Hello,

We sell test equipment to packaging and machinery laboratories. They keep asking for a vertical servo-hydraulic shaker table that takes a loaded pallet or a small machine. Please design one for us. We expect to build twelve a year.

The table is 1800 mm square, with M12 fixings on a 200 mm grid. It must carry 2000 kg, with the load's centre up to 100 mm off the middle. We need 70 kN, 100 mm of stroke peak to peak and 0.5 m/s, from 0.1 to 100 Hz. The table must not turn or have play as it moves.

Our customers have an ordinary ground floor, with no pit or foundation block. Without its load the machine may weigh 15 t at most and stand on 2.5 m square, hoses aside. From 10 Hz up, no more than a third of the test force may reach the floor. Loads come by crane, so the table's surface must never rise above 2.6 m.

The site supplies oil at 21 MPa and 180 L/min, and air at 0.55 MPa. Our controller cabinet gives 24 V DC and contains the safety relay (ISO 13849-1). On a stop or a power failure the drive must lose its pressure, and the table must settle and stay down, because people then load it. Seals and bearings of the drive must be changeable without lifting the table off.

We are aiming at a works cost of about €160,000, without power unit and cabinet. We are a plate-working and machining shop. Our lathe takes short work only, and none of our mills takes a steel plate of a tonne or more.

Regards

**Design reasoning**

## What 70 kN has to move

Table, guide parts and rod come to about 1 t, so 3 t move with the full load. 70 kN then gives 23 m/s². The full stroke is available up to 1.6 Hz (0.5 / (2π × 0.05)). Speed is the limit from there to about 7 Hz, and force above that.

With the load 100 mm off centre, 70 kN tilts the table with 7 kN m at most. The dead weight is 29 kN.

## Main choices

| Question | Chosen | Rejected, and why |
|---|---|---|
| Footing | Heavy base on air springs | Bolted down: the whole force enters the floor. Coil springs at 2.5 Hz sink 40 mm under the sprung 12 t and 7 mm more under the load; air can be reset |
| Ballast | 9 t of stacked plate | Half the base mass: about half the force reaches the floor at 10 Hz. A casting needs a large pattern for twelve a year |
| Drive | One central cylinder | Four corner cylinders resist tilt, but need four servo valves kept in step; the cost aim rules them out |
| Dead weight | Four air springs under the table | On the cylinder, 70 + 29 kN needs 19.5 MPa and leaves the valve 1.5 MPa |
| Tilt | Roller guides | Rod bearings alone, 280 mm apart, would each see 25 kN; one oil pocket gives 23 kN even at full supply pressure |

## Keeping the shake out of the floor

Slab and stack weigh 9.0 t. With frame and actuator the sprung base is about 10.7 t. Twelve air springs carry it, three a side, at about 11 kN each with the full load.

Forty-eight dampers of 3.5 kN s/m make 168 kN s/m. They are sized at the base's own resonance, estimated at 2 to 3 Hz. There the base swings 3000 kg × 0.5 m/s / 168,000 = 9 mm, of the 20 mm it has each way.

Damping costs isolation. At 10 Hz, 70 kN moves the base 1.7 mm. The dampers then pass 18 kN and the springs about 5 kN, a quarter cycle apart: about 19 kN, or 27 %.

Without air the base lands on twelve posts.

## The cylinder

The piston is 115 mm and the rod 82 mm on both sides: 5106 mm². That gives 107 kN at 21 MPa. 70 kN takes 13.7 MPa and leaves 7.3 MPa for the valve. 0.5 m/s takes 153 L/min.

Rod and piston are one 800 mm piece, so no joint lies between them. It is too long for the lathe, so it is milled from the bar and ground.

Each end runs in a hydrostatic bronze bush with 0.08 mm of clearance. The piston has 0.14 mm and no seal, so it does not touch the bore.

A screwed-in flange joins rod and table. Its 40 mm waist bends as the table tilts and spares the bushes. At stall the waist carries 107 kN / 1257 mm² = 85 MPa. A landing with the valve stuck open is estimated at 240 kN, or at most 191 MPa, which 42CrMo4, quenched and tempered to at least 500 MPa yield, bears. Bending comes on top: a sweep through the table's rocking resonance may put 1.15 kN m on the waist, another 183 MPa; its fatigue life is to be worked out and tested. The threaded stud is thinner, 33 mm at its relief, and is preloaded to 300 kN (351 MPa), above a landing's 240 kN, so that the joint stays closed.

Beyond the stroke lie 20 mm of oil cushion at each end.

## Holding the table level

Eight guides, two a side, stand round a square aluminium block under the hub. Each has two preloaded size 35 roller carriages. One stands still and the other rides with the table, and both stay on their 280 mm rails over all 140 mm of travel.

The carriage rows are 134 mm apart at mid-stroke and 84 mm at the top of the working stroke. There 7 kN m puts 7 / 0.084 / 8 = 10 kN on each carriage, if they share evenly, against a rating of 61 kN. Preload comes on top; the life is estimated at 6000 km or more.

The price of this short guide is a rocking resonance, estimated at 25 to 30 Hz. A sweep through it may raise the moment to 31 kN m. At the top of the working stroke that would be 46 kN a carriage, against 119 kN static.

## A light, deep table

The 35.1 mm aluminium top weighs 0.28 t. In steel it would weigh 0.83 t, and the extra would take 13 kN of the force at 23 m/s². Twenty ribs run from the hub to the rim and leave the diagonals free for the load springs. These work between 271 and 411 mm high, within their 130 to 420 mm.

## Pieces for twelve machines a year

Nothing justifies a mould or a pattern. Pieces are cut from stock, and faces that matter are finished after welding.

| Pieces | Material | Process and what it asks |
|---|---|---|
| Slab, stack | S235 | Flame-cut and drilled; only bracket edges and actuator seat ground, as no mill takes the plates |
| Brackets, feet | S235 | Cut flat, welded |
| Columns, frame | S235 tube and plate | Sawn, welded; eight guide pads faced in one setting afterwards |
| Guide plates, carriers, runners, service props | S235 | Sawn or cut, milled |
| Table | 5052-H32, 6061-T6 | Cut, welded, stress-relieved; 3 mm left on top and hub for facing |
| Guide block | 6061-T6 | Routed; seats of rod flange and runners in one set-up |
| Cylinder, caps, pedestal, foot, port plate, manifold | C45 | Sawn, milled, drilled |
| Seal housings | C45 | Turned |
| Piston rod; rod flange | 42CrMo4 | Milled, ground, chromed; turned |
| Bushes | Phosphor bronze | Turned, ground |
| Covers; posts | DC01; 6063-T6 | Laser-cut, folded; sawn from extrusion |

Bought: servo valve to ISO 10372-06 (230 L/min), cartridge valves, accumulators, filter, rails, air springs, dampers, position transducer and switches.

## What happens on a stop

The shut-off valve closes without current, the dump valve opens, and a third valve vents the load springs. The table sinks onto its lower stop, in an estimated minute. A switch reports it down. The stop valves have leads of their own to the cabinet, apart from the junction box.

People then bolt down the load 2.2 m above the floor, and could fall. A platform with guard rails must be wheeled up round the table for this; it takes floor outside the 2.5 m square. Safe loading is missed until its frame, stairs, brakes and gap to the table are worked out. The platform isn't in the model, and no machine may be released without it.

For setting up, a proportional relief valve holds the supply at 3.5 MPa, which limits the force to 18 kN.

## Hoses, air and leads

Four hoses (pressure, return, dump and drain) leave between two columns and bend down to the floor. One air tube rings the isolators. Another feeds the load springs through the upper columns, which serve as reservoirs of 5.8 L each. Measuring leads meet in a box on the slab.

## Building and servicing it

1. Pin and tie the plates; bolt on the twelve isolator stations.
2. Build the actuator upright, clamp it with four M24 tie rods, and set it on its dowels.
3. Add manifold, columns, frame and load springs.
4. Lower the table with its rails and carriers.
5. Shift each guide plate, up to 4.5 mm, until it meets its carrier without strain. Screw it down, then fix it with dowels set in resin.

For service the table is blocked at the top, as it could otherwise come down on the hands beneath. Its load is taken off, and the base is let down onto its twelve posts. Otherwise it would sink 20 mm as the air goes, catch on the table's upper stop and hang its 10.7 t on the crane. The crane is hooked to four M12 hoist rings in the table's inserts, each rated for the whole 1 t. The drive raises the table at 3.5 MPa behind the closed barrier, and the crane follows until its slings are taut. Then oil and air are let down and locked off, since the cylinder can press down with 107 kN, and a key releases the barrier's lock.

Four steel props, 136 mm high, go in between guides and hub, one a side. They are pushed in on a 700 mm M16 rod (like the hoist rings, not in the model yet), so that no hand goes under the table. The crane lowers the table onto them, 11 mm below its upper stop. Each prop bears 2.5 kN, which is less than 2 MPa. Its lips reach 6 mm down over both faces of the guide, so it can't slip out until the table is lifted again.

The lower bush and seals leave through a 145 × 200 mm window in the pedestal. The upper ones pass over the rod's end once its flange is out.

## Check against the brief

| Target | Verdict |
|---|---|
| 1800 mm table, M12 on 200 mm | Grid met, with 64 inserts; square missed, as the corners are cut off by 165 mm: fill them out or ask the buyer |
| 2000 kg, 100 mm off centre | Guides: met in steady running, 10 of 61 kN; fatigue of the table's welds to be worked out, sweeps through the rocking resonance to be tested |
| 70 kN | Met; 107 kN at stall |
| 100 mm stroke | Met; 140 mm between the stops, less two 20 mm cushions |
| 0.5 m/s | To be tested; 153 L/min fits the supply, but 15 mm drillings run at 14 m/s, and their pressure loss must be worked out |
| 0.1 to 100 Hz | To be tested; the rocking resonance lies inside the band, and the oil column's has still to be calculated |
| No turning, no play | Preloaded guides; to be tested |
| 15 t | Met on the estimate of 13 t; to be weighed |
| 2.5 m square | Met by the machine, 2.17 m over the air springs; loading platform and barrier need more, which the buyer must agree to |
| A third of the force to the floor | 27 % calculated at 10 Hz; to be tested |
| Ordinary floor, no pit | No pit needed; with its load the machine puts about 12 kN on each of twelve feet at rest, and about 3 kN more at the base's resonance; the buyer must name the floor's limit |
| Air at 0.55 MPa, 24 V DC | Air met, as the springs need 0.33 MPa at most; the cabinet must give 2.9 A |
| Surface below 2.6 m | Met; 2.35 m with table and base both at their upper stops |
| Safe stop, table down | Provided for; performance level (ISO 13849-1) to be worked out, sinking time to be tested |
| People load the table | Missed; the loading platform has still to be designed |
| Service with the table on | Provided for, with four props; to be tried on the first machine |
| €160,000 | Still to be costed before release; one cylinder, one servo valve, plain plate ballast and bought rails serve it |

Weak spots still open:
- The hub comes within 7 mm of the guides, so the machine may run only behind an interlocked barrier, which isn't designed yet.
- Ride height is set by hand for each load, and nothing stops a start at a wrong one; a height switch must be added.
- The servo valve's pilot port must be checked against the valve's data sheet before drilling.

design.py (build123d, millimetres) builds the pieces and their assembly, and ends with product, the parts list, where each made piece names the folder of its shop programs. Its other words: bodies: what moves as one, the first standing still; joins: how the copies of a body hold; joints: a tree, each at 0 in the pose drawn; stops: copies that meet at the end of a range; springs: their two ends; cables: drawn only; order: each copy with the way it comes from, and how far; show: about six seconds of the product at work; beside: lies by the product; carries: the load of its use; yearly: how many are made in a year; spec: the ratings, loads, sizes and flows of such a product; drives: what moves each axis; tools: tool points with their payload. Part 1 of 4:

FILE: design.py
"""Vertical servo-hydraulic vibration shaker: 1800 mm table, 70 kN, 100 mm stroke, on an air-sprung steel base."""
from dataclasses import dataclass, replace
from itertools import groupby
from math import asin, atan, copysign, cos, degrees, radians, sin, sqrt, tan

from build123d import *


LOW = (Align.CENTER, Align.CENTER, Align.MIN)
HIGH = (Align.CENTER, Align.CENTER, Align.MAX)
UP, DOWN = (0, 0, 1), (0, 0, -1)
EAST, WEST, NORTH, SOUTH = (1, 0, 0), (-1, 0, 0), (0, 1, 0), (0, -1, 0)
ROOT2 = sqrt(2)

# Stock plate
T13, T16, T19, T25, T38, T51 = 12.7, 15.88, 19.05, 25.4, 38.1, 50.8

# Metric fasteners. Screws and studs from M8 up are class 10.9. All threads in metal are set with threadlocker, but for
# those of the covers and the nylon-insert nuts
PITCH = {5: 0.8, 6: 1, 8: 1.25, 10: 1.5, 12: 1.75, 16: 2, 20: 2.5, 24: 3}
CLEARANCE = {5: 5.5, 6: 6.6, 8: 9, 10: 11, 12: 13.5, 16: 18, 20: 22, 24: 25}
HEXAGON = {10: (16, 6.4, 8.4), 12: (18, 7.5, 10.8), 16: (24, 10, 14.8), 20: (30, 12.5, 18), 24: (36, 15, 21.5)}  # flats, head, nut
LOCK_NUT_H = {16: 19.1, 24: 27.1}  # ISO 7040, over the nylon insert
CAP_HEAD = {5: (8.5, 4), 8: (13, 6), 10: (16, 8), 12: (18, 10), 16: (24, 14), 20: (30, 17)}  # head, key
SUNK_HEAD = 22.4  # ISO 10642 M10
DRILL_POINT = 0.3  # height of a 118 degree point, in diameters
REAMER_STOP = 0.6  # short of a flat floor


@dataclass(frozen=True)
class Holes:
    """A pattern of like holes: their mouths, the way in, the drill and its depth to the shoulder."""
    at: list
    way: tuple
    d: float
    depth: float
    through: bool = False
    flat: bool = False
    thread: float = 0
    pitch: float = 0
    tap_depth: float = 0
    sink: float = 0
    ream: float = 0


def clear(at, way, screw, depth, sink=0):
    return Holes(at, way, CLEARANCE[screw], depth, through=True, sink=sink)


def tapped(at, way, thread, length, pitch=0, through=False, depth=0):
    pitch = pitch or PITCH[thread]
    depth = depth or (length if through else round(length + 3 * pitch))
    return Holes(at, way, round(thread - pitch + 0.01, 1), depth, through, False, thread, pitch, length)


def counterbored(at, way, d, depth):
    return Holes(at, way, d, depth, flat=True)


def reamed(at, way, d, depth, through=False):
    return Holes(at, way, round(d) - (0.2 if d < 13 else 0.5), depth, through, ream=d)


def circle(radius, count, z, start=0):
    return [(radius * cos(a), radius * sin(a), z) for a in (radians(start + 360 * k / count) for k in range(count))]


def grid(xs, ys, zs):
    return [(x, y, z) for x in xs for y in ys for z in zs]


def both(size, middle=0):
    return (middle - size, middle + size)


def handed(holes, hand):
    """The pattern as it is (1), or on the mirrored piece (-1)."""
    return replace(holes, at=[(hand * x, y, z) for x, y, z in holes.at], way=(hand * holes.way[0], *holes.way[1:]))


def around(at):
    """The same points on all four sides."""
    return [p for x, y, z in at for p in ((x, y, z), (-y, x, z), (-x, -y, z), (y, -x, z))]


# ---------------------------------------------------------------- base
# No mill here takes these plates, so the brackets' edges and the actuator's seat are ground
STACK, STACK_Z = 1524, 82
STACK_THICK, STACK_THIN = 101.6, 76.2
STACK_TOP = STACK_Z + 2 * STACK_THICK + STACK_THIN
SLAB, SLAB_T = 1556, 152.4  # the thickest plate in stock, welded onto a 50.8 one to make up the slab
DECK = STACK_TOP + T51 + SLAB_T
TIE_R, TIE_U, TIE_LENGTH = 733, 255, 455
EYE_R, EYE_U = 731, 515  # four eyes lift the bare slab; none may lift the machine
EDGE_HOLE_DROP = 15
STACK_PIN, STACK_PIN_XY, STACK_PIN_PLAY = (20, 60), 600, 0.5  # two pins guide each plate down onto the one below
SLAB_SEAT, SLAB_SEAT_DEPTH = 420, 0.4

# ---------------------------------------------------------------- isolator stations: x outward, y along the side
STATION_PITCH = 562
STATION_U = (-STATION_PITCH, 0, STATION_PITCH)
FOOT_W, FOOT_IN, FOOT_OUT, ANCHOR_EDGE = 414, 800, 1080, 20
ISOLATOR_R, ISOLATOR_D, ISOLATOR_PLATE_D, ISOLATOR_SCREW_U, ISOLATOR_PORT = 935, 300, 200, 62, -29
BEAD_T, BELLOWS_WALL = 16, 7
BRACKET_W, BACK_H, SHELF_Z, SHELF_L = 294, 186, 172, 269
SHELF_IN = STACK / 2 + T25
SHELF_TOP = SHELF_Z + T19
SHELF_WINDOW, SHELF_WINDOW_R = (108, 56), 920
BRACKET_BOLT_U, BRACKET_BOLT_Z = (-85, 0, 85), (216, 332)
GUSSET_U, GUSSET_L, GUSSET_H, GUSSET_TOE, GUSSET_TOP = 131, 267, 167, 12, 22
AIR_HOLE_D, AIR_HOLE_R, AIR_HOLE_Z = 22, 968, 230
DAMPER_R, DAMPER_U, DAMPER_LOW, DAMPER_HIGH = (828, 882), 168, 46, 278
DAMPER_D, DAMPER_ROD_D, DAMPER_TUBE_L, DAMPER_EYE_D, DAMPER_EYE_W = 36, 26, 135, 24, 20
# Rated running swings the base 9 mm each way; the rest is for heel and for the trim of its regulator, which is set for each payload
FLOAT, DAMPER_STROKE = 20, 50  # the base's travel each way, and the dampers' whole travel
REST_R, REST_D, TONGUE = 725, 50.8, (110, 80)  # posts that carry the base when its air is let out
REST_H = STACK_Z - FLOAT - T19
LUG_END, LUG_H = 16, 42
LUG_U = DAMPER_U - DAMPER_EYE_W / 2 - T16 / 2

# ---------------------------------------------------------------- columns
COLUMN_XY, COLUMN_D, COLUMN_WALL = 465, 139.7, 9.525
LOWER_COLUMN, UPPER_COLUMN = 311, 542
FLANGE, FLANGE_CLIP, FLANGE_BOLT = 215, 10, 82
COLUMN_VENT_D, TANK_PORT_R, TANK_MOUTH_R, PORT_NOTCH = 60, 88, 45, 26  # air ways in the flanges
COLUMN_JOINT = DECK + LOWER_COLUMN
COLUMN_TOP = COLUMN_JOINT + UPPER_COLUMN

# ---------------------------------------------------------------- frame: x along a side's normal or along a diagonal
FRAME_FLANGE = 235
FRAME_Z = COLUMN_TOP + T19
TUBE, TUBE_WALL, TUBE_CORNER = 76.2, 6.35, 10
FRAME_TOP = FRAME_Z + TUBE
ARM_IN, ARM_OUT, ARM_T, ARM_CAP_T = 352, 850, 95, 6.35
ARM_L = ARM_OUT - ARM_CAP_T - ARM_IN
ARM_R = ARM_IN + ARM_L / 2
ARM_SLOT, ARM_SLOT_R, ARM_SLOT_Z = (28, 10), 664, 16
FRAME_TIE_R, FRAME_TIE_L = (392, 738), 2 * ARM_T - TUBE
BEAM_W, BEAM_OUT = 177.8, 521
BEAM_R = BEAM_OUT - BEAM_W / 2
BEAM_L = 2 * (BEAM_R - (ARM_T + TUBE / 2) * ROOT2)
CORBEL_BEVEL = (42, 64)
POST_H, INNER_POST_W, INNER_POST_IN = 171, 101.6, 706
INNER_POST_R, INNER_POST_T = INNER_POST_IN + INNER_POST_W / 2, ARM_T + (TUBE - INNER_POST_W) / 2
LINTEL_L = 2 * INNER_POST_T - INNER_POST_W
SPRING_R, CAP_R = 849, 150
CAP_Z = FRAME_TOP + POST_H
SPRING_PORT_T, CAP_AIR_HOLE = 35, 22

# ---------------------------------------------------------------- guides
BLOCK, BLOCK_CLIP, BLOCK_H = 625, 70, 121
GUIDE_U, GUIDE_W, GUIDE_R, GUIDE_TOP = 156, 208, 360, 1738
GUIDE_PLATE_T, GUIDE_FOOT_T, GUIDE_FOOT_L = 25, 31, 171
GUIDE_SCREW_U, GUIDE_SCREW_Z = 90, (1636, 1678, 1720)
FRAME_PAD_T = 23.4
SHIM_T = 0.91
SEAT_W, SEAT_IN, SEAT_OUT, SEAT_EDGE = 256, 341, 534, 12
SEAT_SCREWS, SEAT_SIDE_PITCH = (6, 4), 42  # along the outer edge, and along each side
GUIDE_Z = FRAME_TOP + FRAME_PAD_T + SHIM_T + T19
# A guide shifts 4.5 each way. Its dowels stand free in wide holes, which are filled with resin once it is set
GUIDE_FOOT_HOLE, GUIDE_WASHER, GUIDE_DOWEL, DOWEL_PROUD, GROUT_D = 21, (35, 5, 13), (10, 40), 26, 22
# Each guide has two preloaded roller rails, opposed: the upper carriage stands still and the lower one rides with the table, 134 apart
# at mid-stroke. 1 kN m of tilt puts 1.2 kN on a carriage there, and 1.6 at the top stop; it is rated 61 kN, and 119 at rest.
# The full payload 100 off centre gives 7 kN m in steady running (8.4 kN: 6000 km or more) and 31 kN m as a sweep crosses the table's
# rocking resonance (37 kN); 200 off centre gives twice that, and 47 kN at most in a cushion
RAIL_L, RAIL_W, RAIL_H, RAIL_WAIST, RAIL_PITCH, RAIL_SCREWS, RAIL_SINK = 280, 34, 31, 25, 40, 7, (14, 14)  # size 35, ISO 12090-1
CARRIAGE_L, CARRIAGE_BLOCK_L, CARRIAGE_W, CARRIAGE_H, CARRIAGE_GAP, CARRIAGE_HOLES, CARRIAGE_THREAD_L = 118, 80, 70, 48, 7, 50, 12
UPPER_U, UPPER_RAIL_Z, UPPER_CARRIAGE_Z = 169, 1473, 1679  # from the side's middle; the rail's lower end; the carriage's middle
LOWER_U, LOWER_RAIL_Z, LOWER_CARRIAGE_Z = 97, 1413, 1485
# Both end caps of every carriage are greased through their top ports. Against fretting, the controller runs a whole stroke
# before each test and after every hour of short ones
GREASE_PORT, GREASE_D, GREASE_GROOVE, GREASE_FEED_U, NIPPLE_OFFSET = 49, 3, (4.763, 1.5), 222, 21
# Rails, carriages and runners lie between shoulders, with their reference edge on the outer one. The gap at the inner one is filled with
# anaerobic compound as they are screwed down
SLOT_DEPTH, SLOT_PLAY = 5, 0.25
CARRIER_T, CARRIER_Z, CARRIER_LEG_W, CARRIER_FILLET = 20, 1560, 78, 20
CARRIER_IN, CARRIER_OUT = both(GUIDE_W / 2, GUIDE_U)
RUNNER_U, RUNNER_W, RUNNER_T, RUNNER_SCREW_U, RUNNER_SCREW_Z = 130, 150, 36, 58, (1665, 1721)
RUNNER_SEAT_U, RUNNER_SEAT_W = RUNNER_U - SLOT_PLAY / 2, RUNNER_W + SLOT_PLAY
RUNNER_Z, RUNNER_TOP = LOWER_CARRIAGE_Z - CARRIAGE_L / 2, UPPER_RAIL_Z + RAIL_L
RUNNER_SEAT_H, RUNNER_RELIEF, RUNNER_CORNER_D = 110, 0.5, 20  # the seats end where the cutter's reach does
CARRIER_R = GUIDE_R - GUIDE_PLATE_T - CARRIER_T
RAIL_R = CARRIER_R + SLOT_DEPTH - CARRIAGE_H
RUNNER_R = RAIL_R + SLOT_DEPTH - RUNNER_T
# For service four props carry the table, without its payload, 11 under its upper stop. Each stands astride a guide's top, under the hub,
# between the guide block's middle and the upper carriage. They lie beside the machine till then
PROP_H, PROP_LIP, PROP_PLAY = 136, (12, 6), 2  # height over the guide; the lips' width and depth
PROP_W = CARRIER_T + GUIDE_PLATE_T + PROP_PLAY + 2 * PROP_LIP[0]
PROP_AT, PROP_PITCH = (150, 1250), 150

# ---------------------------------------------------------------- stools and load springs
STOOL_D, STOOL_BORE, STOOL_SCREW_R, LEG_D, LEG_H, LEG_R = 225, 110, 90, 38.1, 79, 92
STOOL_Z = CAP_Z + T19
SPRING_Z = STOOL_Z + 2 * T13 + LEG_H
SPRING_D, SPRING_WAIST, CONVOLUTIONS = 290, 232, 3
SPRING_PLATE_D, SPRING_BOLT_R, SPRING_PAD_D, SPRING_PAD_Z = 335, 152, 355.6, 2101
SPRING_TOP = SPRING_PAD_Z - T13

# ---------------------------------------------------------------- table
TABLE, TABLE_CLIP, TABLE_TOP = 1800, 165, 2200
FACING = 3  # taken off the top and the hub once the table is welded and stress-relieved
TABLE_T, RIM_H, HUB_T = T38 - FACING, 88.9 - FACING, T51 - FACING
TABLE_UNDER = TABLE_TOP - TABLE_T
TABLE_DIAGONAL = (TABLE - TABLE_CLIP) / ROOT2
RIM_MITRE = 22.5
LONG_RIM_L = TABLE - 2 * TABLE_CLIP - T25 * tan(radians(RIM_MITRE))
CORNER_RIM_L = TABLE_CLIP * ROOT2 - T25 * tan(radians(RIM_MITRE))
HUB_D, HUB_Z, HUB_BORE = 730, 1755, 200  # it comes within 7 mm of the guides, so the machine runs behind an interlocked barrier
HUB_SCREW_R, HUB_WASHER = 225, (44, 8, 21)  # screws drawn up to 110 kN (350 N m): 97 MPa under the washers, a third of what the threads bear
HUB_TUBE_D, HUB_TUBE_WALL = 558.8, 19.05
HUB_TOP = HUB_Z + HUB_T
RIB_STEP, RIB_ROOT_Z, RIB_TIP_Z = 15, 1760, 2108
WEB_R, WEB_Z = 660, 1965
INSERT_PITCH, INSERT_ROWS, INSERT_D, INSERT_L = 200, 8, 18, 20  # M12 inserts
BLOCK_Z = HUB_Z - BLOCK_H
PILOT, FIT, GROUND_FIT, HUB_PLAY = 4, 0.06, 0.02, 0.25  # depth of the centring spigots, and their play where turned, ground and milled

# ---------------------------------------------------------------- actuator
BODY_D, BORE, BODY_Z, BODY_L, BODY_FLAT = 304.8, 115, 945, 390, 135
BODY_MID = BODY_Z + BODY_L / 2
ACTUATOR_FOOT_D, ACTUATOR_FOOT_T, ACTUATOR_BOLT_R = 400.05, 63, 176
ACTUATOR_Z, ACTUATOR_DOWEL = DECK - SLAB_SEAT_DEPTH, (12, 40)
DOWEL_ANGLE, DOWEL_SLOT = 45, (14, 12.1)  # one dowel places the foot; the other clocks it, in a slot that points at the first
# Four tie rods stand in the foot and clamp pedestal, caps and cylinder; their nuts, on top, are drawn up to 150 kN each
END_CAP_T, REGISTER, TIE_ROD_R, TIE_ROD_L, TIE_ROD_SEAT = 45, 3, 113, 825, 36
CLAMP_HOLE_D, CLAMP_HOLE_R, FOOT_CLAMP_R = 7, 100, (60, 184)  # holes by which caps and foot are held on the mill
PEDESTAL_BORE, HOLLOW_BAR_BORE = 254, 101.6
REGISTER_D, REGISTER_PLAY, PEDESTAL_ROOM = 264, 0.1, 312  # the pedestal is centred by its bored ends; its raw outside has room
PEDESTAL_Z = ACTUATOR_Z + ACTUATOR_FOOT_T - REGISTER
PEDESTAL_L = BODY_Z - END_CAP_T + REGISTER - PEDESTAL_Z
GLAND_ANGLE, GLAND_Z, GLAND_SEAT, WEEP_D = 180, 40, 2.5, 8
WINDOW, WINDOW_Z = (200, 145), 135  # with the table blocked at the top, the LVDT, the lower seal housing and the lower bush come out here
# Three switches see the rod's lower end: on the lower stop, and 5 beyond each end of the working stroke
SWITCH_U, SWITCH_DOWN, SWITCH_BEYOND, PROBE_D, PROBE_L = 12, 4, 5, 10, 108
# Rod and piston are one piece. Too long for the lathe, it is milled from the bar and then ground
ROD_D, ROD_Z, ROD_L, ROD_LEAD_IN, PISTON_FILLET = 82, 760, 800, (1.5, 2.5), 6
CHROME, ROD_PLAY = 0.02, 0.08  # the supply pressure closes the bushes by 0.01, which leaves a film of 0.035
PISTON_PLAY = 0.14  # 0.04 more than ROD_PLAY and GROUND_FIT together, so that the piston never touches the bore
PISTON_GROOVES, PISTON_GROOVE_PITCH, PISTON_GROOVE = 3, 10, (1.587, 0.7)  # half round: width, depth
STROKE, PARKED = 100, 10  # working stroke between the cushions, and the table's height over its lower stop
# Beyond the stroke the piston's tapered end runs over its port groove, and traps oil on its whole face. Table and payload, coasting
# at 0.5 m/s, stop in 14 mm with 50 kN; driven in at 1.1 m/s by a valve that stays wide open, they land at 0.15 m/s with 240 kN at most
CUSHION_L, CUSHION_TAPER, PORT_GROOVE = 20, (0.12, 12), (18, 123)  # taper: a side, length; groove: width, diameter
BUSH_SPIGOT, BUSH_COLLAR_D, BUSH_COLLAR_T, PULLER_R, COLLAR_RING_D = 88, 132, 15, 55, 96  # the bush passes through the cap's bore
HOUSING_D, HOUSING_T, HOUSING_ROOM, HOUSING_BORE, HOUSING_SCREW_R = 180, 18, 1, 82.6, 78  # its screws hold the bush against 250 kN
# The bushes' seats are stepped, so that each O-ring passes the ports untouched and meets only its own lead-in
BUSH_STEPS, STEP_LEAD_IN = ((121, 0), (118, 31), (BORE, 62)), (1.5, 4)  # diameter, and the depth at which its lead-in begins
JET_S, DRAIN_S = 55, 23  # depths of the bushes' ring grooves in the cylinder
JET_GROOVE, DRAIN_GROOVE, GALLERY = (8, 3), (10, 2.5), (10, 4.7)  # width, depth
BUSH_RING_S, BUSH_RING_GROOVE = (10, 46, 69), (4.8, 2.8)  # one on each step; the inner two keep the supply pressure to a narrow band
POCKET_D, POCKET_W, POCKET_DEPTH, JET_BORE = 50, 32, 3, 0.3  # the pockets stand at half the supply pressure, and take 3 L/min in all
SEAL_Z, SEAL_GROOVE, WIPER_Z, WIPER_GROOVE = 24.5, (11, 97), 40, (6, 92)  # width, diameter
WIPER_OPENING, WIPER_H = 88, 10  # the lip stands out of its housing
CHAMBER_FLOOR = BODY_Z + BUSH_SPIGOT
PISTON_L = 2 * (BODY_MID - CHAMBER_FLOOR) - STROKE - 2 * CUSHION_L
PISTON_Z = CHAMBER_FLOOR + PARKED
# The flange's waist stands level with the carriages and bends as the table tilts: of 13.5 kN m, 0.5 reach the rod
ROD_FLANGE_D, ROD_FLANGE_T, FLANGE_SCREW_R, WAIST_D, FLANGE_COLLAR_T = 160, 30, 60, 40, 20
FLANGE_STUD, STUD_RELIEF = (36, 2, 50), (4, 1.5)  # thread, pitch, length; drawn up to 300 kN. Round relief: width, depth
FLANGE_POCKET = (166, 74)  # in the guide block
ROD_FLANGE_Z = ROD_Z + ROD_L
ROD_FLANGE_H = BLOCK_Z + FLANGE_POCKET[1] - ROD_FLANGE_Z
PIN_HOLE_D, PIN_HOLE_R = 16, 26  # for the pin spanner that holds the rod while the flange is screwed in
LVDT_D, LVDT_L, LVDT_BORE, CORE_D, CORE_L = 19, 215, 9, 6, 215  # 1.5 of room round the core; the three registers use 0.15
ROD_HOLE, CORE_COLLAR, CORE_STUD = (25, 115), (20, 8), (12, 14)  # diameter, length
CORE_Z = ROD_Z + ROD_HOLE[1] + DRILL_POINT * (ROD_HOLE[0] - CORE_STUD[0])  # its collar seats in the drill's cone
LEAD_IN = 1

# ---------------------------------------------------------------- oil ways
PLATE_T, PLATE_W, PLATE_L = 63, 139.7, 388
PLATE_OUT = -BODY_FLAT - PLATE_T
GALLERY_X, GALLERY_Y, GALLERY_DEPTH = -BODY_FLAT - 34, 32, 198
MAIN_D, PILOT_D, CROSS_D, RISER_D, OVERDRILL = 16, 10, 15, 17, 10
CHAMBER_PORT = BODY_MID - CHAMBER_FLOOR - CUSHION_L - PORT_GROOVE[0] / 2
PLATE_SCREW_Y, PLATE_SCREW_Z = 57, (*both(55, BODY_MID), *both(155, BODY_MID))
MANIFOLD_T, MANIFOLD_W, MANIFOLD_H, MANIFOLD_Z = 139, 228, 215, 975
MANIFOLD_OUT = PLATE_OUT - MANIFOLD_T
MANIFOLD_SCREW_Z, HOSE_Y, RETURN_Z, DUMP_Z, SENSOR_X, RELIEF_Y = (1042, 1170), 85, 1060, 1016, -232, -26
VALVE_X, VALVE_Z = -268, 1120
VALVE_PORT_R, VALVE_BOLTS, VALVE_PIN = 25.4, (85.7, 73), (19.1, 25.4)  # ISO 10372-06-05; its locating pin stands towards ports P and A
VALVE_BODY, VALVE_SOCKET = (116, 70, 96), (0, -58, 98)
VALVE_X_PORT = (38.1, -19.1)  # its fifth port, X, stands towards ports P and B
X_PORT_D = 8  # the standard's d5 drill doesn't reach the riser; this one still lies inside the valve's O-ring
PILOT_X, PILOT_Y, PILOT_RISER_D = -301, 36, 16  # the riser that feeds port X
SOLENOID_CAVITY, RELIEF_CAVITY, CAVITY_THREAD_L = (33, 40, 29, 56), (27, 54, 23, 68), 19  # thread, depth of the step, seat, its depth
# The O-ring under each cartridge's hexagon lies in a tapered recess, ISO 7789 and ISO 6149: d35.4 on M33 x 2, d29.4 on M27 x 2
RECESS_OVER, RECESS_DEPTH, RECESS_ANGLE, CARTRIDGE_CORD = 2.4, 3.1, 15, 2.9
NECK_UNDER, NECK_L, CARTRIDGE_STUD_L = 3, 4, 16
COIL_D, COIL_L, COIL_Z = 45, 55, 45
PRESSURE_X, RETURN_X = both(VALVE_PORT_R, VALVE_X)
LIFT_Z, LOWER_Z = both(VALVE_PORT_R, VALVE_Z)
RING_SEAT, PORT_CORD = 2, 2.5
ACCUMULATOR_D, ACCUMULATOR_DROP, FILTER_D, FILTER_L = 125, 105, 65, 160

# ---------------------------------------------------------------- air panel on the slab's edge
PANEL, PANEL_T, PANEL_FOOT = (190, 190), 6.35, 30
REGULATOR, REGULATOR_U, REGULATOR_Z, REGULATOR_SCREW_U = 50, 120, (58, 162), 16
AIR_UNITS = [(REGULATOR_U, REGULATOR_Z[0]), (REGULATOR_U, REGULATOR_Z[1]), (0, REGULATOR_Z[1])]  # both regulators, and the springs' exhaust valve
AIR_INLET, AIR_OUTLET, AIR_OUTLETS, EXHAUST_SOCKET = (47, 0, 25), (-47, 0, 25), [(-47, -11, 25), (-47, 11, 25)], (0, 65, 25)
RING_TUBE_D, SPRING_TUBE_D, TUBE_TEE_D = 12, 10, 18

# ---------------------------------------------------------------- junction box
BOX, BOX_AT, BOX_WALL, LID_H = (165, 140, 76), (-70, -470), 3, 22
BOX_POST, BOX_GLAND_Z, BOX_GLAND_X, BOX_SCREW_X = (73.5, 61), 48, range(-56, 57, 16), 70
BOARD, BOARD_HOLE, BOARD_Z = (120, 90, 1.6), (55, 40), 12
SOCKET_X, SOCKET_Y, SOCKET_Z = range(-49, 50, 14), 22, BOARD_Z + BOARD[2] + 9
MAIN_SOCKET, MAIN_GLAND_Y, GLAND_STAGGER = (-15, -36), -30, 12

COVER_W, COVER_H, COVER_T, COVER_LIP = 1290, 826, 1.52, 20
COVER_SCREW_U, COVER_SCREW_Z = 617, (50, 191, 341, 487, 630, 779)
LATCH, LATCH_U, LATCH_Z = (24, 74), 582, (265, 676)
COVER_WINDOWS = ((0, 270, 610), (-400, 230, 140))  # middle, width and height of the ways for the hoses and for the tubes and cable
COVER_POST_R, COVER_POST_WALL, COVER_FIN, COVER_FIN_T = 40, 5, 42, 8
FLUTE_D, FLUTE_ANGLES = 3, (12, 30, 60, 78)
POST_FOOT_T, POST_FOOT_CLIP, POST_SCREW_AT = 6.35, 44, ((8, -24), (-24, 8))  # the feet by which the posts are screwed to the slab
LATCH_PROUD, LATCH_DEPTH, LATCH_SPINDLE, LATCH_SPINDLE_Y = 2, 18, 7, 20
CAM_REACH, CAM_W, CAM_T, CAM_Z = 35, 16, 3, COVER_T + COVER_FIN_T - 0.2  # it reaches 14 behind the post's fin and draws the cover onto it
COVER_HEAP, COVER_SHIFT, POST_ROW_X, POST_ROW_PITCH = (-640, 1150), 6, -1370, 130

# ---------------------------------------------------------------- hole patterns, in each piece's own frame
def tie_spots(z):
    return around([(TIE_R, u, z) for u in (-TIE_U, TIE_U, TIE_R)])


def bolt_square(z, x=0, y=0):
    return grid(both(FLANGE_BOLT, x), both(FLANGE_BOLT, y), [z])


def side_rows(half, z, thread, length):
    """The brackets' bolt pattern on all four edges of a plate."""
    row = [station + u for station in STATION_U for u in BRACKET_BOLT_U]
    return [tapped([(-wx * half + wy * u, -wy * half + wx * u, z) for u in row], (wx, wy, 0), thread, length) for wx, wy, _ in (WEST, SOUTH, EAST, NORTH)]


def stack_pin_spots(z):
    return [(v, v, z) for v in both(STACK_PIN_XY)]


def stack_pin_seats(z):
    return reamed(stack_pin_spots(z), DOWN, STACK_PIN[0], STACK_PIN[1] / 2)


STACK_PIN_HOLES = Holes(stack_pin_spots(0), UP, STACK_PIN[0] + STACK_PIN_PLAY, STACK_PIN[1] / 2 + 2, sink=28)
BRACKET_SEATS = (side_rows(STACK / 2, BRACKET_BOLT_Z[0] - STACK_Z - STACK_THICK, 16, 30), side_rows(STACK / 2, BRACKET_BOLT_Z[1] - STACK_TOP + STACK_THIN, 16, 30))
TIE_SEATS = tapped(tie_spots(STACK_THICK), DOWN, 24, 46)
STACK_BOTTOM_HOLES = [TIE_SEATS, stack_pin_seats(STACK_THICK)]
STACK_MIDDLE_HOLES = [clear(tie_spots(STACK_THICK), DOWN, 24, STACK_THICK), stack_pin_seats(STACK_THICK), STACK_PIN_HOLES]
STACK_TOP_HOLES = [clear(tie_spots(STACK_THIN), DOWN, 24, STACK_THIN), stack_pin_seats(STACK_THIN), STACK_PIN_HOLES]
UNDER_SLAB_HOLES = [clear(tie_spots(T51), DOWN, 24, T51), STACK_PIN_HOLES]
ACTUATOR_DOWEL_SEATS = reamed(circle(ACTUATOR_BOLT_R, 2, SLAB_T, DOWEL_ANGLE), DOWN, ACTUATOR_DOWEL[0], ACTUATOR_DOWEL[1] / 2)
SLAB_TIES = clear(tie_spots(SLAB_T), DOWN, 24, SLAB_T)
SLAB_HOLES = [SLAB_TIES, ACTUATOR_DOWEL_SEATS,
              tapped(around(bolt_square(SLAB_T, COLUMN_XY, COLUMN_XY)), DOWN, 16, 30),
              tapped(circle(ACTUATOR_BOLT_R, 8, SLAB_T, 22.5), DOWN, 20, 34),
              tapped(around([(EYE_R, u, SLAB_T) for u in (-EYE_U, 0, EYE_U)]), DOWN, 20, 34),
              tapped(around([(COVER_W / 2 + x, COVER_W / 2 + y, SLAB_T) for x, y in POST_SCREW_AT]), DOWN, 8, 18),
              tapped(grid(both(BOX_SCREW_X, BOX_AT[0]), [BOX_AT[1]], [SLAB_T]), DOWN, 5, 12),
              *side_rows(SLAB / 2, SLAB_T - EDGE_HOLE_DROP, 12, 18)]

PANEL_BOLTS = clear(grid(BRACKET_BOLT_U[1:], [PANEL_FOOT - EDGE_HOLE_DROP], [PANEL_T]), DOWN, 12, PANEL_T)
REGULATOR_SCREWS = clear([(x, y, 0) for u, y in AIR_UNITS for x in both(REGULATOR_SCREW_U, u)], UP, 5, PANEL_T)
FOOT_SCREWS = clear(grid([ISOLATOR_R], both(ISOLATOR_SCREW_U), [0]), UP, 10, T19, SUNK_HEAD)
FOOT_HOLES = [FOOT_SCREWS, clear(grid((ISOLATOR_R, FOOT_OUT - ANCHOR_EDGE), both(FOOT_W / 2 - ANCHOR_EDGE), [T19]), DOWN, 12, T19)]
LUG_HOLES = [tapped(grid(DAMPER_R, [DAMPER_LOW - T19], [T16]), DOWN, 10, T16, through=True)]
BACK_BOLTS = clear(grid(BRACKET_BOLT_U, [z - SHELF_Z for z in BRACKET_BOLT_Z], [T25]), DOWN, 16, T25)
SHELF_SCREWS = clear(grid([ISOLATOR_R], both(ISOLATOR_SCREW_U), [T19]), DOWN, 10, T19, SUNK_HEAD)
GUSSET_HOLES = [tapped(grid([r - SHELF_IN for r in DAMPER_R], [DAMPER_HIGH - SHELF_TOP], [T16]), DOWN, 10, T16, through=True)]

FLANGE_BOLTS = clear(bolt_square(T19), DOWN, 16, T19)
TANK_SIDE_PORT = tapped([(FLANGE / 2, 0, T19 / 2)], WEST, 10, 10, 1, depth=FLANGE / 2 - TANK_MOUTH_R + 5)
TANK_INLET = tapped([(TANK_PORT_R, 0, 0)], UP, 10, 11.6, 1, depth=13.2)
TANK_BOTTOM_HOLES = [TANK_SIDE_PORT, TANK_INLET, Holes([(TANK_MOUTH_R, 0, T19)], DOWN, 6, 9)]
TANK_TOP_HOLES = [TANK_SIDE_PORT, Holes([(TANK_MOUTH_R, 0, 0)], UP, 6, 9)]
FRAME_FLANGE_HOLES = [tapped(bolt_square(T19), DOWN, 16, T19, through=True)]
CAP_HOLES = [tapped(circle(STOOL_SCREW_R, 4, T19), DOWN, 10, T19, through=True)]


def seat_spots(z):
    (across, along), edge, outer = SEAT_SCREWS, SEAT_W / 2 - SEAT_EDGE, SEAT_OUT - SEAT_EDGE
    pitch = 2 * edge / (across - 1)
    return grid([outer], [k * pitch - edge for k in range(across)], [z]) + grid([outer - (k + 1) * SEAT_SIDE_PITCH for k in range(along)], both(edge), [z])


def guide_foot_spots(z):
    return grid((400, 480), (-75, 0, 75), [z])


def guide_dowel_spots(z):
    return grid([440], both(75), [z])


def carriage_spots(x, y, z):
    return grid(both(CARRIAGE_HOLES / 2, x), (y, *both(CARRIAGE_HOLES / 2, y)), [z])


def rail_spots(x, end, z):
    return grid([x], [end + RAIL_L / 2 + along for along in RAIL_HOLE_X], [z])


FRAME_PAD_HOLES = [tapped(seat_spots(FRAME_PAD_T), DOWN, 8, 14)]
GUIDE_BASE_SCREWS = clear(seat_spots(T19), DOWN, 8, T19)
GUIDE_DOWEL_SEATS = reamed(guide_dowel_spots(T19), DOWN, GUIDE_DOWEL[0], T19, through=True)
GUIDE_BASE_HOLES = [GUIDE_BASE_SCREWS, tapped(guide_foot_spots(T19), DOWN, 12, T19, through=True), GUIDE_DOWEL_SEATS]
GROUT_HOLES = Holes(guide_dowel_spots(GUIDE_FOOT_T), DOWN, GROUT_D, GUIDE_FOOT_T, through=True)
GUIDE_FOOT_SCREWS = Holes(guide_foot_spots(GUIDE_FOOT_T), DOWN, GUIDE_FOOT_HOLE, GUIDE_FOOT_T, through=True)
GUIDE_PLATE_SCREWS = clear(grid([GUIDE_R], both(GUIDE_SCREW_U), [z - GUIDE_Z for z in GUIDE_SCREW_Z]), WEST, 12, GUIDE_PLATE_T)
RAIL_HOLE_X = [(k - (RAIL_SCREWS - 1) / 2) * RAIL_PITCH for k in range(RAIL_SCREWS)]
RAIL_SCREW_SEATS = counterbored(grid(RAIL_HOLE_X, [0], [RAIL_H]), DOWN, *RAIL_SINK)
# Carrier and runner: x from the side's middle, y over the floor, z outward
CARRIAGE_SCREWS = counterbored(carriage_spots(UPPER_U, UPPER_CARRIAGE_Z, CARRIER_T), DOWN, 15, 9)
CARRIER_PORT_Z, CARRIER_NIPPLE_Z = both(GREASE_PORT, UPPER_CARRIAGE_Z), both(NIPPLE_OFFSET, UPPER_CARRIAGE_Z)
CARRIER_NIPPLES = tapped(grid([CARRIER_OUT], CARRIER_NIPPLE_Z, [CARRIER_T / 2]), WEST, 6, 8, depth=CARRIER_OUT - GREASE_FEED_U + 2)
CARRIER_HOLES = [clear(CARRIAGE_SCREWS.at, DOWN, 8, CARRIER_T), CARRIAGE_SCREWS,
                 tapped(grid(both(GUIDE_SCREW_U, GUIDE_U), GUIDE_SCREW_Z, [CARRIER_T]), DOWN, 12, CARRIER_T, through=True),
                 tapped(rail_spots(LOWER_U, LOWER_RAIL_Z, CARRIER_T), DOWN, 8, CARRIER_T, through=True),
                 Holes(grid([UPPER_U], CARRIER_PORT_Z, [CARRIER_T]), DOWN, GREASE_D, CARRIER_T - SLOT_DEPTH, through=True),
                 Holes(grid([GREASE_FEED_U], CARRIER_NIPPLE_Z, [CARRIER_T]), DOWN, GREASE_D, CARRIER_T / 2)]
GREASE_WAYS = [[(GREASE_FEED_U, nipple), (GREASE_FEED_U, port), (UPPER_U, port)] for nipple, port in zip(CARRIER_NIPPLE_Z, CARRIER_PORT_Z)]
RUNNER_SCREW_X = (RUNNER_U, *both(RUNNER_SCREW_U, RUNNER_U))
RUNNER_SCREWS = counterbored(grid(RUNNER_SCREW_X, RUNNER_SCREW_Z, [RUNNER_T]), DOWN, 26, 22)
LOWER_CARRIAGE_SCREWS = counterbored(carriage_spots(LOWER_U, LOWER_CARRIAGE_Z, 0), UP, 15, 11)
RUNNER_NIPPLES = tapped(grid([LOWER_U], both(GREASE_PORT, LOWER_CARRIAGE_Z), [0]), UP, 6, 8, depth=RUNNER_T - SLOT_DEPTH + 1)
RUNNER_HOLES = [clear(RUNNER_SCREWS.at, DOWN, 16, RUNNER_T), RUNNER_SCREWS, clear(LOWER_CARRIAGE_SCREWS.at, UP, 8, RUNNER_T), LOWER_CARRIAGE_SCREWS,
                RUNNER_NIPPLES, tapped(rail_spots(UPPER_U, UPPER_RAIL_Z, RUNNER_T - SLOT_DEPTH), DOWN, 8, 16)]
PROP_ROD_SEAT = tapped([(PROP_W / 2, PROP_H / 2, T51 / 2)], WEST, 16, 24)  # for the rod that pushes the prop in
BLOCK_SCREWS = counterbored(circle(HUB_SCREW_R, 8, 0), UP, HUB_WASHER[0] + 2, 30)
BLOCK_FACE_HOLES = [clear(BLOCK_SCREWS.at, UP, 20, BLOCK_H), BLOCK_SCREWS,
                    tapped(circle(FLANGE_SCREW_R, 6, BLOCK_H + PILOT), DOWN, 16, BLOCK_H + PILOT - FLANGE_POCKET[1], through=True)]
ACCELEROMETER_SEAT = tapped([(110, -110, 0)], UP, 6, 10)
BLOCK_SIDE_HOLES = [tapped([(-wx * RUNNER_R + wy * u, -wy * RUNNER_R + wx * u, z - BLOCK_Z) for x in RUNNER_SCREW_X for u in both(x) for z in RUNNER_SCREW_Z],
                           (wx, wy, 0), 16, 34) for wx, wy, _ in (WEST, SOUTH, EAST, NORTH)]

STOOL_SCREWS = clear(circle(STOOL_SCREW_R, 4, T13), DOWN, 10, T13)
SPRING_PLATE_SCREWS = clear(circle(STOOL_SCREW_R, 4, T13), DOWN, 10, T13, SUNK_HEAD)
SPRING_PLATE_BOLTS = clear(circle(SPRING_BOLT_R, 6, 0, 30), UP, 12, T13)
SPRING_PAD_HOLES = [tapped(SPRING_PLATE_BOLTS.at, UP, 12, 26)]
HUB_HOLES = [tapped(BLOCK_SCREWS.at, UP, 20, HUB_T, through=True)]
INSERT_XY = [(k - (INSERT_ROWS - 1) / 2) * INSERT_PITCH for k in range(INSERT_ROWS)]
INSERT_SEATS = tapped(grid(INSERT_XY, INSERT_XY, [TABLE_T]), DOWN, INSERT_D, INSERT_L + 3, 1.5)

ACTUATOR_BOLTS = clear(circle(ACTUATOR_BOLT_R, 8, ACTUATOR_FOOT_T, 22.5), DOWN, 20, ACTUATOR_FOOT_T)
TIE_ROD_SEATS = tapped(circle(TIE_ROD_R, 4, ACTUATOR_FOOT_T, 45), DOWN, 24, TIE_ROD_SEAT + 5)
LVDT_SEAT = tapped([(0, 0, ACTUATOR_FOOT_T)], DOWN, 18, 18, 1.5)
ACTUATOR_FOOT_CLAMPS = Holes(circle(FOOT_CLAMP_R[0], 4, ACTUATOR_FOOT_T, 22.5) + circle(FOOT_CLAMP_R[1], 4, ACTUATOR_FOOT_T), DOWN, CLAMP_HOLE_D,
                             ACTUATOR_FOOT_T, through=True)
FOOT_DOWEL_HOLE = reamed(circle(ACTUATOR_BOLT_R, 1, 0, DOWEL_ANGLE), UP, ACTUATOR_DOWEL[0] + 0.03, ACTUATOR_DOWEL[1] / 2 + 3)
ACTUATOR_FOOT_HOLES = [ACTUATOR_BOLTS, TIE_ROD_SEATS, LVDT_SEAT, FOOT_DOWEL_HOLE]
PEDESTAL_GLAND = counterbored([(BODY_D / 2, 0, GLAND_Z)], WEST, 22, GLAND_SEAT)
SWITCH_HEIGHTS = (SWITCH_DOWN, CUSHION_L - SWITCH_BEYOND, CUSHION_L + STROKE + SWITCH_BEYOND)  # of the table over its lower stop
SWITCH_SEATS = counterbored([(BODY_D / 2, SWITCH_U * (-1) ** k, ROD_Z - PARKED + height - PEDESTAL_Z) for k, height in enumerate(SWITCH_HEIGHTS)],
                            WEST, 24, GLAND_SEAT)
PEDESTAL_SEATS = [PEDESTAL_GLAND, SWITCH_SEATS]
PEDESTAL_HOLES = [tapped([(x - GLAND_SEAT, y, z) for x, y, z in seat.at], WEST, thread, 14, 1.5, depth=26) for seat, thread in zip(PEDESTAL_SEATS, (12, 14))]
PEDESTAL_WEEP = Holes([(0, -BODY_D / 2, REGISTER + WEEP_D / 2)], NORTH, WEEP_D, 27, through=True)  # drains the room under the rod, and shows a leak
TIE_ROD_HOLES = clear(circle(TIE_ROD_R, 4, END_CAP_T, 45), DOWN, 24, END_CAP_T)
HOUSING_SCREWS = clear(circle(HOUSING_SCREW_R, 8, END_CAP_T, 22.5), DOWN, 12, HOUSING_T)
END_CAP_HOLES = [TIE_ROD_HOLES, tapped(circle(HOUSING_SCREW_R, 8, 0, 22.5), UP, 12, END_CAP_T - HOUSING_T, through=True)]
END_CAP_CLAMPS = Holes(circle(CLAMP_HOLE_R, 8, END_CAP_T, 22.5), DOWN, CLAMP_HOLE_D, END_CAP_T, through=True)
JET_Z, DRAIN_Z, CHAMBER_Z = both(BODY_L / 2 - JET_S, BODY_MID), both(BODY_L / 2 - DRAIN_S, BODY_MID), both(CHAMBER_PORT, BODY_MID)
MAIN_PORTS = grid([-BODY_FLAT], [0], CHAMBER_Z)
PILOT_PORTS = grid([-BODY_FLAT], [-GALLERY_Y], JET_Z) + grid([-BODY_FLAT], [GALLERY_Y], DRAIN_Z)
CYLINDER_END_HOLES = [Holes(circle(TIE_ROD_R, 4, z, 45), way, CLEARANCE[24], BODY_L / 2 + 5) for z, way in ((BODY_Z, UP), (BODY_Z + BODY_L, DOWN))]
CYLINDER_PORTS = [Holes(MAIN_PORTS, EAST, MAIN_D, 80), Holes(PILOT_PORTS, EAST, PILOT_D, 92)]
CYLINDER_FLAT_HOLES = [tapped(grid([-BODY_FLAT], both(PLATE_SCREW_Y), PLATE_SCREW_Z), EAST, 12, 24)]
(DRAIN_STEP_D, _), (JET_STEP_D, _), _ = BUSH_STEPS
JET_R, DRAIN_R = JET_STEP_D / 2 - JET_GROOVE[1], DRAIN_STEP_D / 2 - DRAIN_GROOVE[1]
BUSH_GROOVES = [(JET_S, JET_GROOVE[0], 2 * JET_R), (DRAIN_S, DRAIN_GROOVE[0], 2 * DRAIN_R),
                *[(s, BUSH_RING_GROOVE[0], d - 2 * BUSH_RING_GROOVE[1]) for s, (d, _) in zip(BUSH_RING_S, BUSH_STEPS)]]  # depth, width, diameter
JET_SEATS = [tapped([(-wx * JET_R, -wy * JET_R, -JET_S)], (wx, wy, 0), 6, 14, through=True) for wx, wy, _ in (WEST, SOUTH, EAST, NORTH)]
BUSH_HOLES = [*JET_SEATS, tapped(circle(PULLER_R, 2, BUSH_COLLAR_T, 45), DOWN, 8, 10),
              *[Holes([(-wx * DRAIN_R, -wy * DRAIN_R, -DRAIN_S)], (wx, wy, 0), 5, 15, through=True) for wx, wy, _ in (WEST, SOUTH, EAST, NORTH)]]
ROD_HOLES = [Holes([(0, 0, 0)], UP, *ROD_HOLE, sink=ROD_HOLE[0] + 3), tapped([(0, 0, ROD_HOLE[1])], UP, CORE_STUD[0], CORE_STUD[1] + 7),
             Holes(circle(PIN_HOLE_R, 2, 0), UP, PIN_HOLE_D, 20),
             replace(tapped([(0, 0, ROD_L)], DOWN, FLANGE_STUD[0], FLANGE_STUD[2] + 4, FLANGE_STUD[1]), sink=FLANGE_STUD[0] + 2)]
ROD_FLANGE_SCREWS = clear(circle(FLANGE_SCREW_R, 6, ROD_FLANGE_H - ROD_FLANGE_T), UP, 16, ROD_FLANGE_T)

# Port plate: three upright galleries serve the chambers (middle), the bearing jets (front) and the leakage drain (back)
PLATE_BOTTOM, PLATE_TOP = both(PLATE_L / 2, BODY_MID)
VALVE_MAIN_PORTS, BEARING_PORT = grid([PLATE_OUT], [0], (LIFT_Z, LOWER_Z)), (PLATE_OUT, -GALLERY_Y, DUMP_Z)
MAIN_RING_SEATS = [counterbored(MAIN_PORTS, WEST, MAIN_D + 6, RING_SEAT), counterbored([*VALVE_MAIN_PORTS, BEARING_PORT], EAST, MAIN_D + 6, RING_SEAT)]
PILOT_RING_SEATS = counterbored(PILOT_PORTS, WEST, PILOT_D + 6, RING_SEAT)
PLATE_SCREWS = counterbored(grid([PLATE_OUT], both(PLATE_SCREW_Y), PLATE_SCREW_Z), EAST, 20, 13)
PLATE_FACE_HOLES = [Holes(MAIN_PORTS, WEST, MAIN_D, -BODY_FLAT - GALLERY_X), Holes(PILOT_PORTS, WEST, PILOT_D, -BODY_FLAT - GALLERY_X),
                    Holes([*VALVE_MAIN_PORTS, BEARING_PORT], EAST, MAIN_D, GALLERY_X - PLATE_OUT),
                    clear(PLATE_SCREWS.at, EAST, 12, PLATE_T), PLATE_SCREWS, *MAIN_RING_SEATS, PILOT_RING_SEATS,
                    tapped(grid([PLATE_OUT], both(PLATE_SCREW_Y), MANIFOLD_SCREW_Z), EAST, 12, 28)]
TOP_GALLERIES = tapped(grid([GALLERY_X], (-GALLERY_Y, 0, GALLERY_Y), [PLATE_TOP]), DOWN, 22, 16, 1.5, depth=GALLERY_DEPTH)

JET_GALLERY, DRAIN_GALLERY = (tapped([(GALLERY_X, y, PLATE_BOTTOM)], UP, 22, 16, 1.5, depth=GALLERY_DEPTH) for y in both(GALLERY_Y))
LIFT_GALLERY = tapped([(GALLERY_X, 0, PLATE_BOTTOM)], UP, 22, 16, 1.5, depth=round(LIFT_Z - PLATE_BOTTOM + MAIN_D / 2))
PLATE_GALLERIES = [TOP_GALLERIES, JET_GALLERY, DRAIN_GALLERY, LIFT_GALLERY]


def cavity(mouth, way, sizes, nose_d, nose_l):
    """Of a screw-in cartridge: its thread and side room, the seat of its nose, and the drilling that goes on from there."""
    thread, step, seat, depth = sizes
    at_step = [tuple(Vector(mouth) + Vector(way) * step)]
    return [replace(tapped([mouth], way, thread, CAVITY_THREAD_L, 2, depth=step), flat=True),
            replace(reamed(at_step, way, seat, depth - step), flat=True, sink=seat + 1.4), Holes(at_step, way, nose_d, nose_l)]


def recess_outline(thread):
    """Radius and depth along the O-ring's recess at a cavity's mouth."""
    mouth = (thread + RECESS_OVER) / 2
    heel = mouth - RECESS_DEPTH * tan(radians(RECESS_ANGLE))
    return [(mouth, 0), (heel, RECESS_DEPTH), (thread / 2, RECESS_DEPTH + heel - thread / 2)]


# Manifold. The supply passes filter, accumulator and shut-off valve to port P. Ahead of the shut-off valve it also feeds the bearings and
# the servo valve's pilot stage (port X); the dump valve opens it to its own hose and the return, and the low-pressure valve holds it
# at 35 bar until the controller ramps it up. The relief valve joins the two chambers. Ports to ISO 9974, sealed on the face
VALVE_Y, MANIFOLD_TOP = MANIFOLD_W / 2, MANIFOLD_Z + MANIFOLD_H
PRESSURE_PORT = tapped([(MANIFOLD_OUT, -HOSE_Y, VALVE_Z)], EAST, 27, 19, 2, depth=23)
RETURN_PORT = tapped([(MANIFOLD_OUT, HOSE_Y, RETURN_Z)], EAST, 27, 19, 2, depth=23)
DUMP_PORT = tapped([(MANIFOLD_OUT, HOSE_Y, DUMP_Z)], EAST, 22, 17, 1.5, depth=20)
ACCUMULATOR_PORTS = tapped([(PRESSURE_X, -HOSE_Y, MANIFOLD_Z), (RETURN_X, HOSE_Y, MANIFOLD_Z)], UP, 27, 19, 2, depth=23)
TRANSDUCER_PORTS = tapped(grid([SENSOR_X], [-VALVE_Y], (LIFT_Z, LOWER_Z)), NORTH, 14, 14, 1.5, depth=VALVE_Y)
SWITCH_PORT = tapped([(MANIFOLD_OUT, 0, VALVE_Z)], EAST, 18, 15, 1.5, depth=PRESSURE_X - MANIFOLD_OUT)
SHUT_OFF_CAVITY = cavity((PRESSURE_X, -VALVE_Y, VALVE_Z), NORTH, SOLENOID_CAVITY, CROSS_D, VALVE_Y - SOLENOID_CAVITY[1])
DUMP_CAVITY = cavity((PRESSURE_X, VALVE_Y, DUMP_Z), SOUTH, SOLENOID_CAVITY, MAIN_D, VALVE_Y + HOSE_Y - SOLENOID_CAVITY[1])
LOW_PRESSURE_CAVITY = cavity((RETURN_X, VALVE_Y, DUMP_Z), SOUTH, SOLENOID_CAVITY, MAIN_D, VALVE_Y + GALLERY_Y - SOLENOID_CAVITY[1])
CROSS_PORT_CAVITY = cavity((SENSOR_X, RELIEF_Y, MANIFOLD_TOP), DOWN, RELIEF_CAVITY, CROSS_D, MANIFOLD_TOP - RELIEF_CAVITY[1] - LIFT_Z)
CAVITIES = (SHUT_OFF_CAVITY, DUMP_CAVITY, LOW_PRESSURE_CAVITY, CROSS_PORT_CAVITY)
PILOT_PLUG = tapped([(PILOT_X, PILOT_Y, MANIFOLD_Z)], UP, 22, 17, 1.5, depth=20)
X_PORT_X, X_PORT_Z = VALVE_X - VALVE_X_PORT[0], VALVE_Z + VALVE_X_PORT[1]
VALVE_PILOT = [Holes(PILOT_PLUG.at, UP, PILOT_RISER_D, round(X_PORT_Z + X_PORT_D / 2 - MANIFOLD_Z)),
               Holes([(X_PORT_X, VALVE_Y, X_PORT_Z)], SOUTH, X_PORT_D, VALVE_Y - PILOT_Y)]
VALVE_PORTS = Holes(grid([VALVE_X], [VALVE_Y], (LIFT_Z, LOWER_Z)) + [(PRESSURE_X, VALVE_Y, VALVE_Z)], SOUTH, CROSS_D, VALVE_Y + OVERDRILL)
VALVE_RETURN = Holes([(RETURN_X, VALVE_Y, VALVE_Z)], SOUTH, CROSS_D, VALVE_Y - HOSE_Y + OVERDRILL)
VALVE_SCREW_SPOTS = grid(both(VALVE_BOLTS[0] / 2, VALVE_X), [VALVE_Y], both(VALVE_BOLTS[1] / 2, VALVE_Z))
MANIFOLD_SCREWS = counterbored(grid([MANIFOLD_OUT], both(PLATE_SCREW_Y), MANIFOLD_SCREW_Z), EAST, 20, 13)
MANIFOLD_FACE_HOLES = [Holes(MANIFOLD_SCREWS.at, EAST, CLEARANCE[12], 72),
                       Holes(grid([PLATE_OUT], both(PLATE_SCREW_Y), MANIFOLD_SCREW_Z), WEST, CLEARANCE[12], 72),
                       MANIFOLD_SCREWS, PRESSURE_PORT, RETURN_PORT, DUMP_PORT, SWITCH_PORT, PILOT_PLUG,
                       Holes(VALVE_MAIN_PORTS, WEST, MAIN_D, PLATE_OUT - VALVE_X),
                       Holes(PRESSURE_PORT.at, EAST, MAIN_D, PRESSURE_X - MANIFOLD_OUT),
                       Holes(RETURN_PORT.at + DUMP_PORT.at, EAST, MAIN_D, RETURN_X - MANIFOLD_OUT), *[holes for steps in CAVITIES for holes in steps[:2]]]
MANIFOLD_GALLERIES = [VALVE_PORTS, VALVE_RETURN, TRANSDUCER_PORTS, ACCUMULATOR_PORTS, *[steps[2] for steps in CAVITIES], *VALVE_PILOT,
                      Holes(ACCUMULATOR_PORTS.at, UP, RISER_D, VALVE_Z - MANIFOLD_Z),
                      Holes([BEARING_PORT], WEST, MAIN_D, round(PLATE_OUT - PRESSURE_X) - 3), tapped(VALVE_SCREW_SPOTS, SOUTH, 10, 22),
                      Holes([(VALVE_X - VALVE_PIN[0], VALVE_Y, VALVE_Z + VALVE_PIN[1])], SOUTH, 8, 7)]

COVER_SCREW_OFFSET = COVER_W / 2 - COVER_SCREW_U
FIN_FACE = COVER_POST_R - COVER_T
COVER_POST_HOLES = [tapped(grid([FIN_FACE], [-COVER_SCREW_OFFSET], COVER_SCREW_Z), WEST, 5, COVER_FIN_T, through=True),
                    tapped(grid([-COVER_SCREW_OFFSET], [FIN_FACE], COVER_SCREW_Z), SOUTH, 5, COVER_FIN_T, through=True)]
POST_FOOT_SCREWS = clear([(x, y, POST_FOOT_T) for x, y in POST_SCREW_AT], DOWN, 8, POST_FOOT_T)


# ================================================================ features that many pieces share
def drill(*patterns):
    """Cuts hole patterns into the part that is being built."""
    for holes in patterns:
        with Locations(*[Plane(mouth, z_dir=-Vector(holes.way)) for mouth in holes.at]):
            Cylinder(holes.d / 2, holes.depth, align=HIGH, mode=Mode.SUBTRACT)
            if holes.ream:
                Cylinder(holes.ream / 2, holes.depth - REAMER_STOP * holes.flat, align=HIGH, mode=Mode.SUBTRACT)
            if holes.thread:
                Cylinder(holes.thread / 2, holes.tap_depth, align=HIGH, mode=Mode.SUBTRACT)
            if holes.sink:
                Cone(0, holes.sink / 2, holes.sink / 2, align=HIGH, mode=Mode.SUBTRACT)
            if not (holes.through or holes.flat):
                with Locations((0, 0, -holes.depth)):
                    Cone(0, holes.d / 2, DRILL_POINT * holes.d, align=HIGH, mode=Mode.SUBTRACT)


def ring_groove(z, width, inner_d, outer_d):
    """Cuts a groove round the z axis of the part that is being built."""
    with BuildSketch(Plane.XY.offset(z)) as ring:
        Circle(outer_d / 2)
        Circle(inner_d / 2, mode=Mode.SUBTRACT)
    extrude(ring.sketch, width / 2, both=True, mode=Mode.SUBTRACT)


def plate(length, width, thickness, holes=(), middle=(0, 0)):
    with BuildPart() as part:
        with BuildSketch():
            with Locations(middle):
                Rectangle(length, width)
        extrude(amount=thickness)
        drill(*holes)
    return part.part


def round_stock(d, length, bore=0, holes=()):
    with BuildPart() as part:
        with BuildSketch():
            Circle(d / 2)
            if bore:
                Circle(bore / 2, mode=Mode.SUBTRACT)
        extrude(amount=length)
        drill(*holes)
    return part.part


def box_tube(width, length, mitre=0, slot_at=None, height=TUBE):
    """A hollow section along x, with its long side at +y if it is mitred."""
    with BuildPart() as part:
        with BuildSketch(Plane.YZ):
            RectangleRounded(width, height, TUBE_CORNER)
            RectangleRounded(width - 2 * TUBE_WALL, height - 2 * TUBE_WALL, TUBE_CORNER - TUBE_WALL, mode=Mode.SUBTRACT)
        extrude(amount=length / 2 + width, both=True)
        for end in (-1, 1):
            split(bisect_by=Plane((end * length / 2, 0, 0), z_dir=(-end, tan(radians(mitre)), 0)), keep=Keep.TOP)
        if slot_at is not None:
            with BuildSketch(Plane.XZ):
                with Locations((slot_at, ARM_SLOT_Z - TUBE / 2)):
                    SlotOverall(*ARM_SLOT)
            extrude(amount=width, both=True, mode=Mode.SUBTRACT)
    return part.part


# ================================================================ base
def make_stack_bottom():
    return plate(STACK, STACK, STACK_THICK, STACK_BOTTOM_HOLES)


def make_stack_middle():
    return plate(STACK, STACK, STACK_THICK, STACK_MIDDLE_HOLES + BRACKET_SEATS[0])


def make_stack_top():
    return plate(STACK, STACK, STACK_THIN, STACK_TOP_HOLES + BRACKET_SEATS[1])


def make_under_slab():
    return plate(SLAB, SLAB, T51, UNDER_SLAB_HOLES)


def make_slab():
    with BuildPart() as slab:
        Box(SLAB, SLAB, SLAB_T, align=LOW)
        with Locations((0, 0, SLAB_T)):
            Box(SLAB_SEAT, SLAB_SEAT, SLAB_SEAT_DEPTH, align=HIGH, mode=Mode.SUBTRACT)
        drill(*SLAB_HOLES)
    return slab.part


def make_foot_plate():
    """A tongue reaches under the base, for the rest post"""
    with BuildPart() as foot:
        with BuildSketch():
            with Locations((FOOT_IN, 0)):
                Rectangle(FOOT_OUT - FOOT_IN, FOOT_W, align=(Align.MIN, Align.CENTER))
                Rectangle(*TONGUE, align=(Align.MAX, Align.CENTER))
        extrude(amount=T19)
        drill(*FOOT_HOLES)
    return foot.part


def make_rest_post():
    return round_stock(REST_D, REST_H)


def make_damper_lug():
    with BuildPart() as lug:
        with BuildSketch() as outline:
            with Locations((sum(DAMPER_R) / 2, LUG_H / 2)):
                Rectangle(DAMPER_R[1] - DAMPER_R[0] + 2 * LUG_END, LUG_H)
            fillet(outline.vertices().group_by(Axis.Y)[-1], LUG_END - 1)
        extrude(amount=T16)
        drill(*LUG_HOLES)
    return lug.part


def make_bracket_back():
    return plate(BRACKET_W, BACK_H, T25, [BACK_BOLTS], (0, BACK_H / 2))
